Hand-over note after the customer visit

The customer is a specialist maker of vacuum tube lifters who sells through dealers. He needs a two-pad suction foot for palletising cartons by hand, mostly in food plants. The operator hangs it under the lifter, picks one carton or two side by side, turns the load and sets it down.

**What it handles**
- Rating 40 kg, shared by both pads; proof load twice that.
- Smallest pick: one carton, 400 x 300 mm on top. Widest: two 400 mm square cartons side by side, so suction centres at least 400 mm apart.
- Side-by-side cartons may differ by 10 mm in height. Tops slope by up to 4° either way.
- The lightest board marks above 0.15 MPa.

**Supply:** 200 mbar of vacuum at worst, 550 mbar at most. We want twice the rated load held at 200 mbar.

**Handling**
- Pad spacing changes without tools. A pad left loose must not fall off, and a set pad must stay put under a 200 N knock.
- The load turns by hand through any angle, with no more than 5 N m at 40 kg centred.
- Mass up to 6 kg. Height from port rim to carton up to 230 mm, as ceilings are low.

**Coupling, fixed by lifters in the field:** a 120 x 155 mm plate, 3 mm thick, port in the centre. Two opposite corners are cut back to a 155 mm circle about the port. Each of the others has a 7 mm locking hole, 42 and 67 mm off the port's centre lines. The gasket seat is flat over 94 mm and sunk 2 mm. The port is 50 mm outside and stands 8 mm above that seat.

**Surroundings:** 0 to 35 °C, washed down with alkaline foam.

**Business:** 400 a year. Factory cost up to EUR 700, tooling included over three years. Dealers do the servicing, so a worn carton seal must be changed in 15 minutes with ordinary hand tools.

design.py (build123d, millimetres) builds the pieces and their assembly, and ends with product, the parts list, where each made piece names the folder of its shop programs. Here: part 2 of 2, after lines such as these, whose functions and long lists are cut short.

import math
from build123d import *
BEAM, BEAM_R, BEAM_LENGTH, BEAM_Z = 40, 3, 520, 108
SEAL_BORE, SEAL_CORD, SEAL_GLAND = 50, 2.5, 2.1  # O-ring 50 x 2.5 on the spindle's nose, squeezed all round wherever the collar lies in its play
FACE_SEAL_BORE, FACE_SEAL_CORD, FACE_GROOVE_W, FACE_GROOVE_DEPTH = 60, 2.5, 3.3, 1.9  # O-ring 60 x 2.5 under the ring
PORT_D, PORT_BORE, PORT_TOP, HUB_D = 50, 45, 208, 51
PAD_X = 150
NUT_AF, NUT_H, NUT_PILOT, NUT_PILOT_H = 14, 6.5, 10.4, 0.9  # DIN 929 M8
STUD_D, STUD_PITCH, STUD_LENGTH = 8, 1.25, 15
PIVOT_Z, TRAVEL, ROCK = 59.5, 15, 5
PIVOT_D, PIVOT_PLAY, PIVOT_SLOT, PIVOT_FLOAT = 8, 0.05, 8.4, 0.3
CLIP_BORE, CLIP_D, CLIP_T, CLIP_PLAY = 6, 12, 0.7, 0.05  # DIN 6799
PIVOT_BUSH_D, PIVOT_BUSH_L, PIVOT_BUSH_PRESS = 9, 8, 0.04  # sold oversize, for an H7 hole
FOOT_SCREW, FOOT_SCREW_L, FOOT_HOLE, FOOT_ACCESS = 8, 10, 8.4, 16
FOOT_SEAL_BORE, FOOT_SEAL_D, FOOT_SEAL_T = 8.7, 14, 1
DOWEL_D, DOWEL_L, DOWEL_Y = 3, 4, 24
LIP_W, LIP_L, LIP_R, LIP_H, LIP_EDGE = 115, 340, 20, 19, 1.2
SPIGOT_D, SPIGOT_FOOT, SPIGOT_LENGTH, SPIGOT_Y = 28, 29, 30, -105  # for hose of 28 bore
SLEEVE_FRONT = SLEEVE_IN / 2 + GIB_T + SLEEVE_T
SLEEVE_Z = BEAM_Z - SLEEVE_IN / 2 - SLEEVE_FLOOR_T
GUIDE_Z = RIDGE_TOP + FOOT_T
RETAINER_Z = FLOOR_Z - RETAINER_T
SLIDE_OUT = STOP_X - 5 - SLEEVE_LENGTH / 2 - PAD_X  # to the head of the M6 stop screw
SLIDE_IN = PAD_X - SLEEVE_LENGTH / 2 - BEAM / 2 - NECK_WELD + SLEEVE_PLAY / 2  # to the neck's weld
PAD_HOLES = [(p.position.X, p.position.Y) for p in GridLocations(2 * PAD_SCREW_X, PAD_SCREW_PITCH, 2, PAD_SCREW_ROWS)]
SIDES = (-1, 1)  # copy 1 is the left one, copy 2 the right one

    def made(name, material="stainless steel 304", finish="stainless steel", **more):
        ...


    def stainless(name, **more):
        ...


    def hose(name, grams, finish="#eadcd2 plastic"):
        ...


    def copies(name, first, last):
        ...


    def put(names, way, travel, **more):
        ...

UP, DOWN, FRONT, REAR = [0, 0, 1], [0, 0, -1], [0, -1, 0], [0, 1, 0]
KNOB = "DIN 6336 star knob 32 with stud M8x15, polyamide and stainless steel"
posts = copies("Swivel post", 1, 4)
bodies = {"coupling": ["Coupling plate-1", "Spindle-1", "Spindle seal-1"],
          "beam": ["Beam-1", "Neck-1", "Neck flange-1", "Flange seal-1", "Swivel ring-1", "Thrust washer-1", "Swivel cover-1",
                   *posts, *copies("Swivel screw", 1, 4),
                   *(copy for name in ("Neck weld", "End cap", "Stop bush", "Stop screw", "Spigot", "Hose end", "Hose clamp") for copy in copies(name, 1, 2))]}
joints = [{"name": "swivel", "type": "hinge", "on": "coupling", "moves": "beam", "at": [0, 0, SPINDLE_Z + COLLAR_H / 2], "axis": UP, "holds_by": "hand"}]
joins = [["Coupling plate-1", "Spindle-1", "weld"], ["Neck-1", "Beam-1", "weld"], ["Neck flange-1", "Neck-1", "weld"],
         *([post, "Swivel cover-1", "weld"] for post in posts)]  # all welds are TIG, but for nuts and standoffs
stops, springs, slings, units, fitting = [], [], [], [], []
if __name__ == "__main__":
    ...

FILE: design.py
    for k, side, hand, tube in ((1, -1, "left", "Rear hose"), (2, 1, "right", "Front hose")):
        x, outward = side * PAD_X, [side, 0, 0]
        straps, rivets = copies("Strap", 2 * k - 1, 2 * k), copies("Rivet", 4 * k - 3, 4 * k)
        standoffs, screws = (copies(name, len(PAD_HOLES) * (k - 1) + 1, len(PAD_HOLES) * k) for name in ("Standoff", "Pad screw"))
        seats, dowels, welds, screens = (copies(name, 2 * k - 1, 2 * k) for name in ("Spring seat", "Foot dowel", "Foot weld", "Screen"))
        bodies[f"{hand} sleeve"] = [*(f"{name}-{k}" for name in ("Sleeve", "Sleeve floor", "Gib", "Weld nut", "Guide pin", "Pivot bush", "Spring")), *seats, f"{tube}-1", f"{tube} wire-1"]
        bodies[f"{hand} knob"] = [f"Star knob-{k}", f"Knob stud-{k}"]
        bodies[f"{hand} slider"] = [f"{name}-{k}" for name in ("Slider", "Pivot pin", "Pivot clip")]
        bodies[f"{hand} pad"] = [*(f"{name}-{k}" for name in ("Ridge", "Foot plate", "Guide tube", "Guide foot", "Foot screw", "Foot seal", "Base plate", "Lip", "Retainer")),
                                 *(f"{name}-{k + 2}" for name in ("Spigot", "Hose end", "Hose clamp")), *straps, *rivets, *dowels, *welds, *standoffs, *screens, *screws]
        joints += [
            # Hand tight, at 2 N m, the knob presses with 1250 N and holds 375 N.
            # One sleeve reaches the neck only while the other is out, as the lips meet at a spacing of 115
            {"name": f"{hand} slide", "type": "slide", "on": "beam", "moves": f"{hand} sleeve", "at": [x, 0, BEAM_Z], "axis": outward,
             "range": [-SLIDE_IN, SLIDE_OUT], "after": {f"{hand} knob": -360}, "holds_by": [f"Gib-{k}", "Beam-1"]},
            {"name": f"{hand} knob", "type": "screw", "on": f"{hand} sleeve", "moves": f"{hand} knob", "at": [x, -SLEEVE_FRONT, BEAM_Z], "axis": REAR,
             "pitch": STUD_PITCH, "range": [-2880, 0], "comes_out": True},
            # The pad hangs free between its stops and levels itself on the carton, at any point of the spring's travel. The slider is greased.
            {"name": f"{hand} rock", "type": "hinge", "on": f"{hand} sleeve", "moves": f"{hand} slider", "at": [x, 0, PIVOT_Z], "axis": [1, 0, 0],
             "range": [-ROCK, ROCK], "holds_by": "load"},
            {"name": f"{hand} spring", "type": "slide", "on": f"{hand} slider", "moves": f"{hand} pad", "at": [x, 0, PIVOT_Z], "axis": UP, "range": [0, TRAVEL]}]
        stops += [{"joint": f"{hand} slide", "at": SLIDE_OUT, "between": [f"Sleeve-{k}", f"Stop screw-{k}"]},
                  {"joint": f"{hand} slide", "at": -SLIDE_IN, "between": [f"Sleeve-{k}", f"Neck weld-{k}"]},
                  {"joint": f"{hand} knob", "at": 0, "between": [f"Knob stud-{k}", f"Gib-{k}"]},
                  *({"joint": f"{hand} rock", "at": at, "between": [f"Slider-{k}", f"Guide pin-{k}"]} for at in (-ROCK, ROCK)),
                  *({"joint": f"{hand} spring", "at": at, "between": [f"Guide tube-{k}", f"Pivot pin-{k}"]} for at in (0, TRAVEL))]
        springs.append({"copy": f"Spring-{k}", "from": [f"{hand} sleeve", [x, 0, SLEEVE_Z]], "to": [f"{hand} pad", [x, 0, GUIDE_Z]]})
        slings += [[f"{tube}-1", "beam", f"{hand} pad"], [f"{tube} wire-1", "beam", f"{hand} pad"]]  # a hose that bends and is never taut
        joins += [*([f"{name}-{k}", "Beam-1", "weld"] for name in ("End cap", "Stop bush", "Spigot", "Neck weld")),
                  *([copy, f"Sleeve floor-{k}", "weld"] for copy in (f"Sleeve-{k}", f"Guide pin-{k}", *seats)),
                  [f"Weld nut-{k}", f"Sleeve-{k}", "weld"], *([standoff, f"Base plate-{k}", "weld"] for standoff in standoffs),  # projection welds
                  [f"Pivot bush-{k}", f"Guide pin-{k}", "press"], [f"Pivot clip-{k}", f"Pivot pin-{k}", "snap"],
                  [f"Guide foot-{k}", f"Guide tube-{k}", "weld"],
                  *([copy, f"Ridge-{k}", "weld"] for copy in (*rivets, *dowels)),  # seal welded inside the duct
                  *([copy, f"Ridge-{k}", "weld"] for copy in (f"Foot plate-{k}", *welds, f"Base plate-{k}", f"Spigot-{k + 2}")),
                  *([f"{name}-{end}", f"Hose end-{end}", "clamp"] for end in (k, k + 2) for name in ("Hose clamp", "Spigot"))]
        units += [
            {"group": f"{hand} back", "steps": [
                {"put": [f"Ridge-{k}"]}, put(straps, UP, 20), put(rivets, UP, 15), put(f"Foot plate-{k}", UP, 15), put(dowels, UP, 10), put(welds, UP, 10),
                put(f"Spigot-{k + 2}", UP, 20),
                {"group": f"{hand} base", "steps": [{"put": [f"Base plate-{k}"]}, put(standoffs, UP, 10)]}, put(f"@{hand} base", DOWN, 20)]},
            # The pivot goes in before the spring does; the pad's back then closes the spring, and is screwed on from below.
            {"group": f"{hand} unit", "steps": [
                {"put": [f"Sleeve floor-{k}"]}, put(f"Guide pin-{k}", DOWN, 20), put(seats, DOWN, 10), put(f"Gib-{k}", UP, 10),
                {"group": f"{hand} channel", "steps": [{"put": [f"Sleeve-{k}"]}, put(f"Weld nut-{k}", FRONT, 15)]}, put(f"@{hand} channel", UP, 50),
                put(f"Pivot bush-{k}", outward, 30), put(f"Slider-{k}", DOWN, 25),
                {"group": f"{hand} guide", "steps": [{"put": [f"Guide tube-{k}"]}, put(f"Guide foot-{k}", DOWN, 15)]}, put(f"@{hand} guide", DOWN, 30),
                put(f"Pivot pin-{k}", outward, 35), put(f"Pivot clip-{k}", [0, -side, 0], 30), put(f"Spring-{k}", DOWN, 60), put(f"@{hand} back", DOWN, 60),
                put(f"Foot seal-{k}", DOWN, 20), put(f"Foot screw-{k}", DOWN, 30),
                put(f"Lip-{k}", DOWN, 30), put(screens, DOWN, 20), put(f"Retainer-{k}", DOWN, 20), put(screws, DOWN, 20)]}]
        fitting += [put(f"@{hand} unit", outward, 140), put(f"Stop screw-{k}", UP, 15), put([f"Star knob-{k}", f"Knob stud-{k}"], FRONT, 20)]

    product = {
        "name": "Two-pad suction foot for a vacuum tube lifter",
        "yearly": 400,
        "part_of": "vacuum tube lifter",
        "stands": False,
        "mounted": ["Coupling plate-1"],
        "pieces": {
            **made("Coupling plate"), **made("Spindle"), **made("Swivel cover"), **made("Swivel post"), **made("Neck flange"), **made("Neck"), **made("Beam"),
            **made("End cap"), **made("Stop bush"), **made("Spigot"), **made("Sleeve"), **made("Sleeve floor"), **made("Guide pin"),
            **made("Gib"), **made("Spring seat"), **made("Spring"), **made("Pivot pin"), **made("Guide tube"), **made("Guide foot"), **made("Foot plate"),
            **made("Ridge"), **made("Base plate"), **made("Standoff"), **made("Strap"), **made("Screen"),
            **made("Retainer", "acetal (POM)", "white plastic"),
            **made("Swivel ring", "acetal (POM)", "#5f7184 plastic"),
            **made("Thrust washer", "acetal (POM)", "white plastic", flexible=True),
            **made("Slider", "acetal (POM)", "white plastic"),
            **made("Lip", "silicone", "#e9e3d0 rubber"),
            "Spindle seal": {"bought": f"ORING {SEAL_BORE}x{SEAL_CORD}", "material": "rubber NBR"},
            "Flange seal": {"bought": f"ORING {FACE_SEAL_BORE}x{FACE_SEAL_CORD}", "material": "rubber NBR"},
            # Swivel, stop, foot and pad screws go in with thread locker.
            "Swivel screw": stainless("ISO4762 M6x20"),  # its tip stands 4 above the cover
            "Stop screw": stainless("ISO4762 M6x8"),
            "Pad screw": stainless("ISO7380 M5x6"),
            "Foot screw": stainless(f"ISO4762 M{FOOT_SCREW}x{FOOT_SCREW_L}"),  # the lip lies under its head, so it cannot back out
            "Foot seal": stainless(f"bonded seal M{FOOT_SCREW}, {FOOT_SEAL_BORE} x {FOOT_SEAL_D} x {FOOT_SEAL_T}, with a nitrile lip"),
            "Foot dowel": stainless(f"ISO2338 {DOWEL_D}x{DOWEL_L}"),
            "Pivot bush": {"bought": f"polymer plain bearing {PIVOT_D} x {PIVOT_BUSH_D} x {PIVOT_BUSH_L}", "material": "PA6-GF30", "finish": "dark grey plastic"},
            "Pivot clip": {"bought": f"DIN6799 {CLIP_BORE}", "material": "stainless spring steel 301", "finish": "stainless steel"},
            "Neck weld": stainless("TIG filler rod 308L"), "Foot weld": stainless("TIG filler rod 308L"),
            "Rivet": stainless("RIVET 3x3"),
            "Weld nut": stainless("DIN 929 weld nut M8", threads=[{"male": False, "d": STUD_D, "pitch": STUD_PITCH, "from": [0, 0, -NUT_PILOT_H], "to": [0, 0, NUT_H]}]),
            "Star knob": {"bought": KNOB, "material": "PA6-GF30", "finish": "black plastic"},
            "Knob stud": {"bought": KNOB, "material": "stainless steel 304", "finish": "stainless steel",
                          "threads": [{"male": True, "d": STUD_D, "pitch": STUD_PITCH, "from": [0, 0, 0], "to": [0, 0, -STUD_LENGTH]}]},
            "Hose clamp": stainless("DIN 3017 worm-drive hose clamp 25-40", grams=20),
            **hose("Rear hose", 43), **hose("Front hose", 44), **hose("Hose end", 3),  # each hose is one cut length, with its ends and its wire
            **hose("Rear hose wire", 69, "copper"), **hose("Front hose wire", 71, "copper"),
        },
        "bodies": bodies, "joins": joins, "joints": joints, "stops": stops, "springs": springs, "slings": slings,
        "order": [
            {"put": ["Beam-1"]},
            *({"put": [f"Stop bush-{k}"], "path": [[0, 0, -5], [side * 25, 0, 0]]} for k, side in ((1, -1), (2, 1))),
            put("End cap-1", [-1, 0, 0], 15), put("End cap-2", [1, 0, 0], 15), put("Spigot-1", REAR, 15), put("Spigot-2", FRONT, 15),
            put("Neck-1", UP, 15), put("Neck weld-1", [-1, 0, 0], 10), put("Neck weld-2", [1, 0, 0], 10), put("Neck flange-1", UP, 15),
            *units, *fitting,
            {"group": "swivel", "steps": [
                {"put": ["Spindle-1"]}, {"group": "cover", "steps": [{"put": ["Swivel cover-1"]}, put(posts, UP, 20)]}, put("@cover", UP, 50),
                put("Coupling plate-1", UP, 20), put("Thrust washer-1", DOWN, 20),
                put("Spindle seal-1", DOWN, 15), put("Swivel ring-1", DOWN, 20), put("Flange seal-1", DOWN, 10)]},
            put("@swivel", UP, 20), put(copies("Swivel screw", 1, 4), DOWN, 90),
            put("Hose clamp-1", REAR, 30), put("Hose clamp-2", FRONT, 30), put(copies("Hose clamp", 3, 4), UP, 30),
            # Each hose is bent by hand and pushed over its two barbs, and the clamps are then tightened
            {"put": ["Rear hose-1", "Rear hose wire-1", "Hose end-1", "Hose end-3"], "in_place": "threaded"},
            {"put": ["Front hose-1", "Front hose wire-1", "Hose end-2", "Hose end-4"], "in_place": "threaded"}],
        "show": [
            {"move": {"left knob": -360, "right knob": -360}, "seconds": 0.6},
            {"move": {"left slide": 60, "right slide": 60}, "seconds": 1},
            {"move": {"left slide": -40, "right slide": -40}, "seconds": 1},
            {"move": {"left knob": 0, "right knob": 0}, "seconds": 0.6},
            {"move": {"left rock": ROCK, "right rock": -ROCK}, "seconds": 0.5},
            {"move": {"left spring": TRAVEL, "right spring": TRAVEL}, "seconds": 0.7},
            {"move": {"left rock": 0, "right rock": 0, "left spring": 0, "right spring": 0}, "seconds": 0.6},
            {"move": {"swivel": 180}, "seconds": 1.5}],
        "drives": [],  # no motor, brake, encoder, sensor or cable: the lifter's vacuum is the only supply
        "tools": [{"on": f"Retainer-{k}", "at": [side * PAD_X, 0, RETAINER_Z], "payload_kg": 20} for k, side in ((1, -1), (2, 1))],
        "carries": [{"on": ["Retainer-1", "Retainer-2"], "newtons": 400}],
        "spec": {
            "grams": 5100,
            "loads": [*({"on": f"Retainer-{k}", "newtons": 400, "way": DOWN} for k in (1, 2)),  # proof load, twice the 40 kg rating
                      *({"on": "Retainer-2", "newtons": 200, "way": way} for way in ([1, 0, 0], REAR))],  # a knock on one pad
            # Air passes screens, ridge, hose, beam, neck and spindle to the lifter, at 550 mbar of vacuum at most.
            "flows": [{"of": "air", "bar": -0.55, "in": [side * PAD_X, side * SPIGOT_Y, LIP_H + 2], "out": [0, 0, PORT_TOP - 3], "bore": 15} for side in SIDES]},
    }
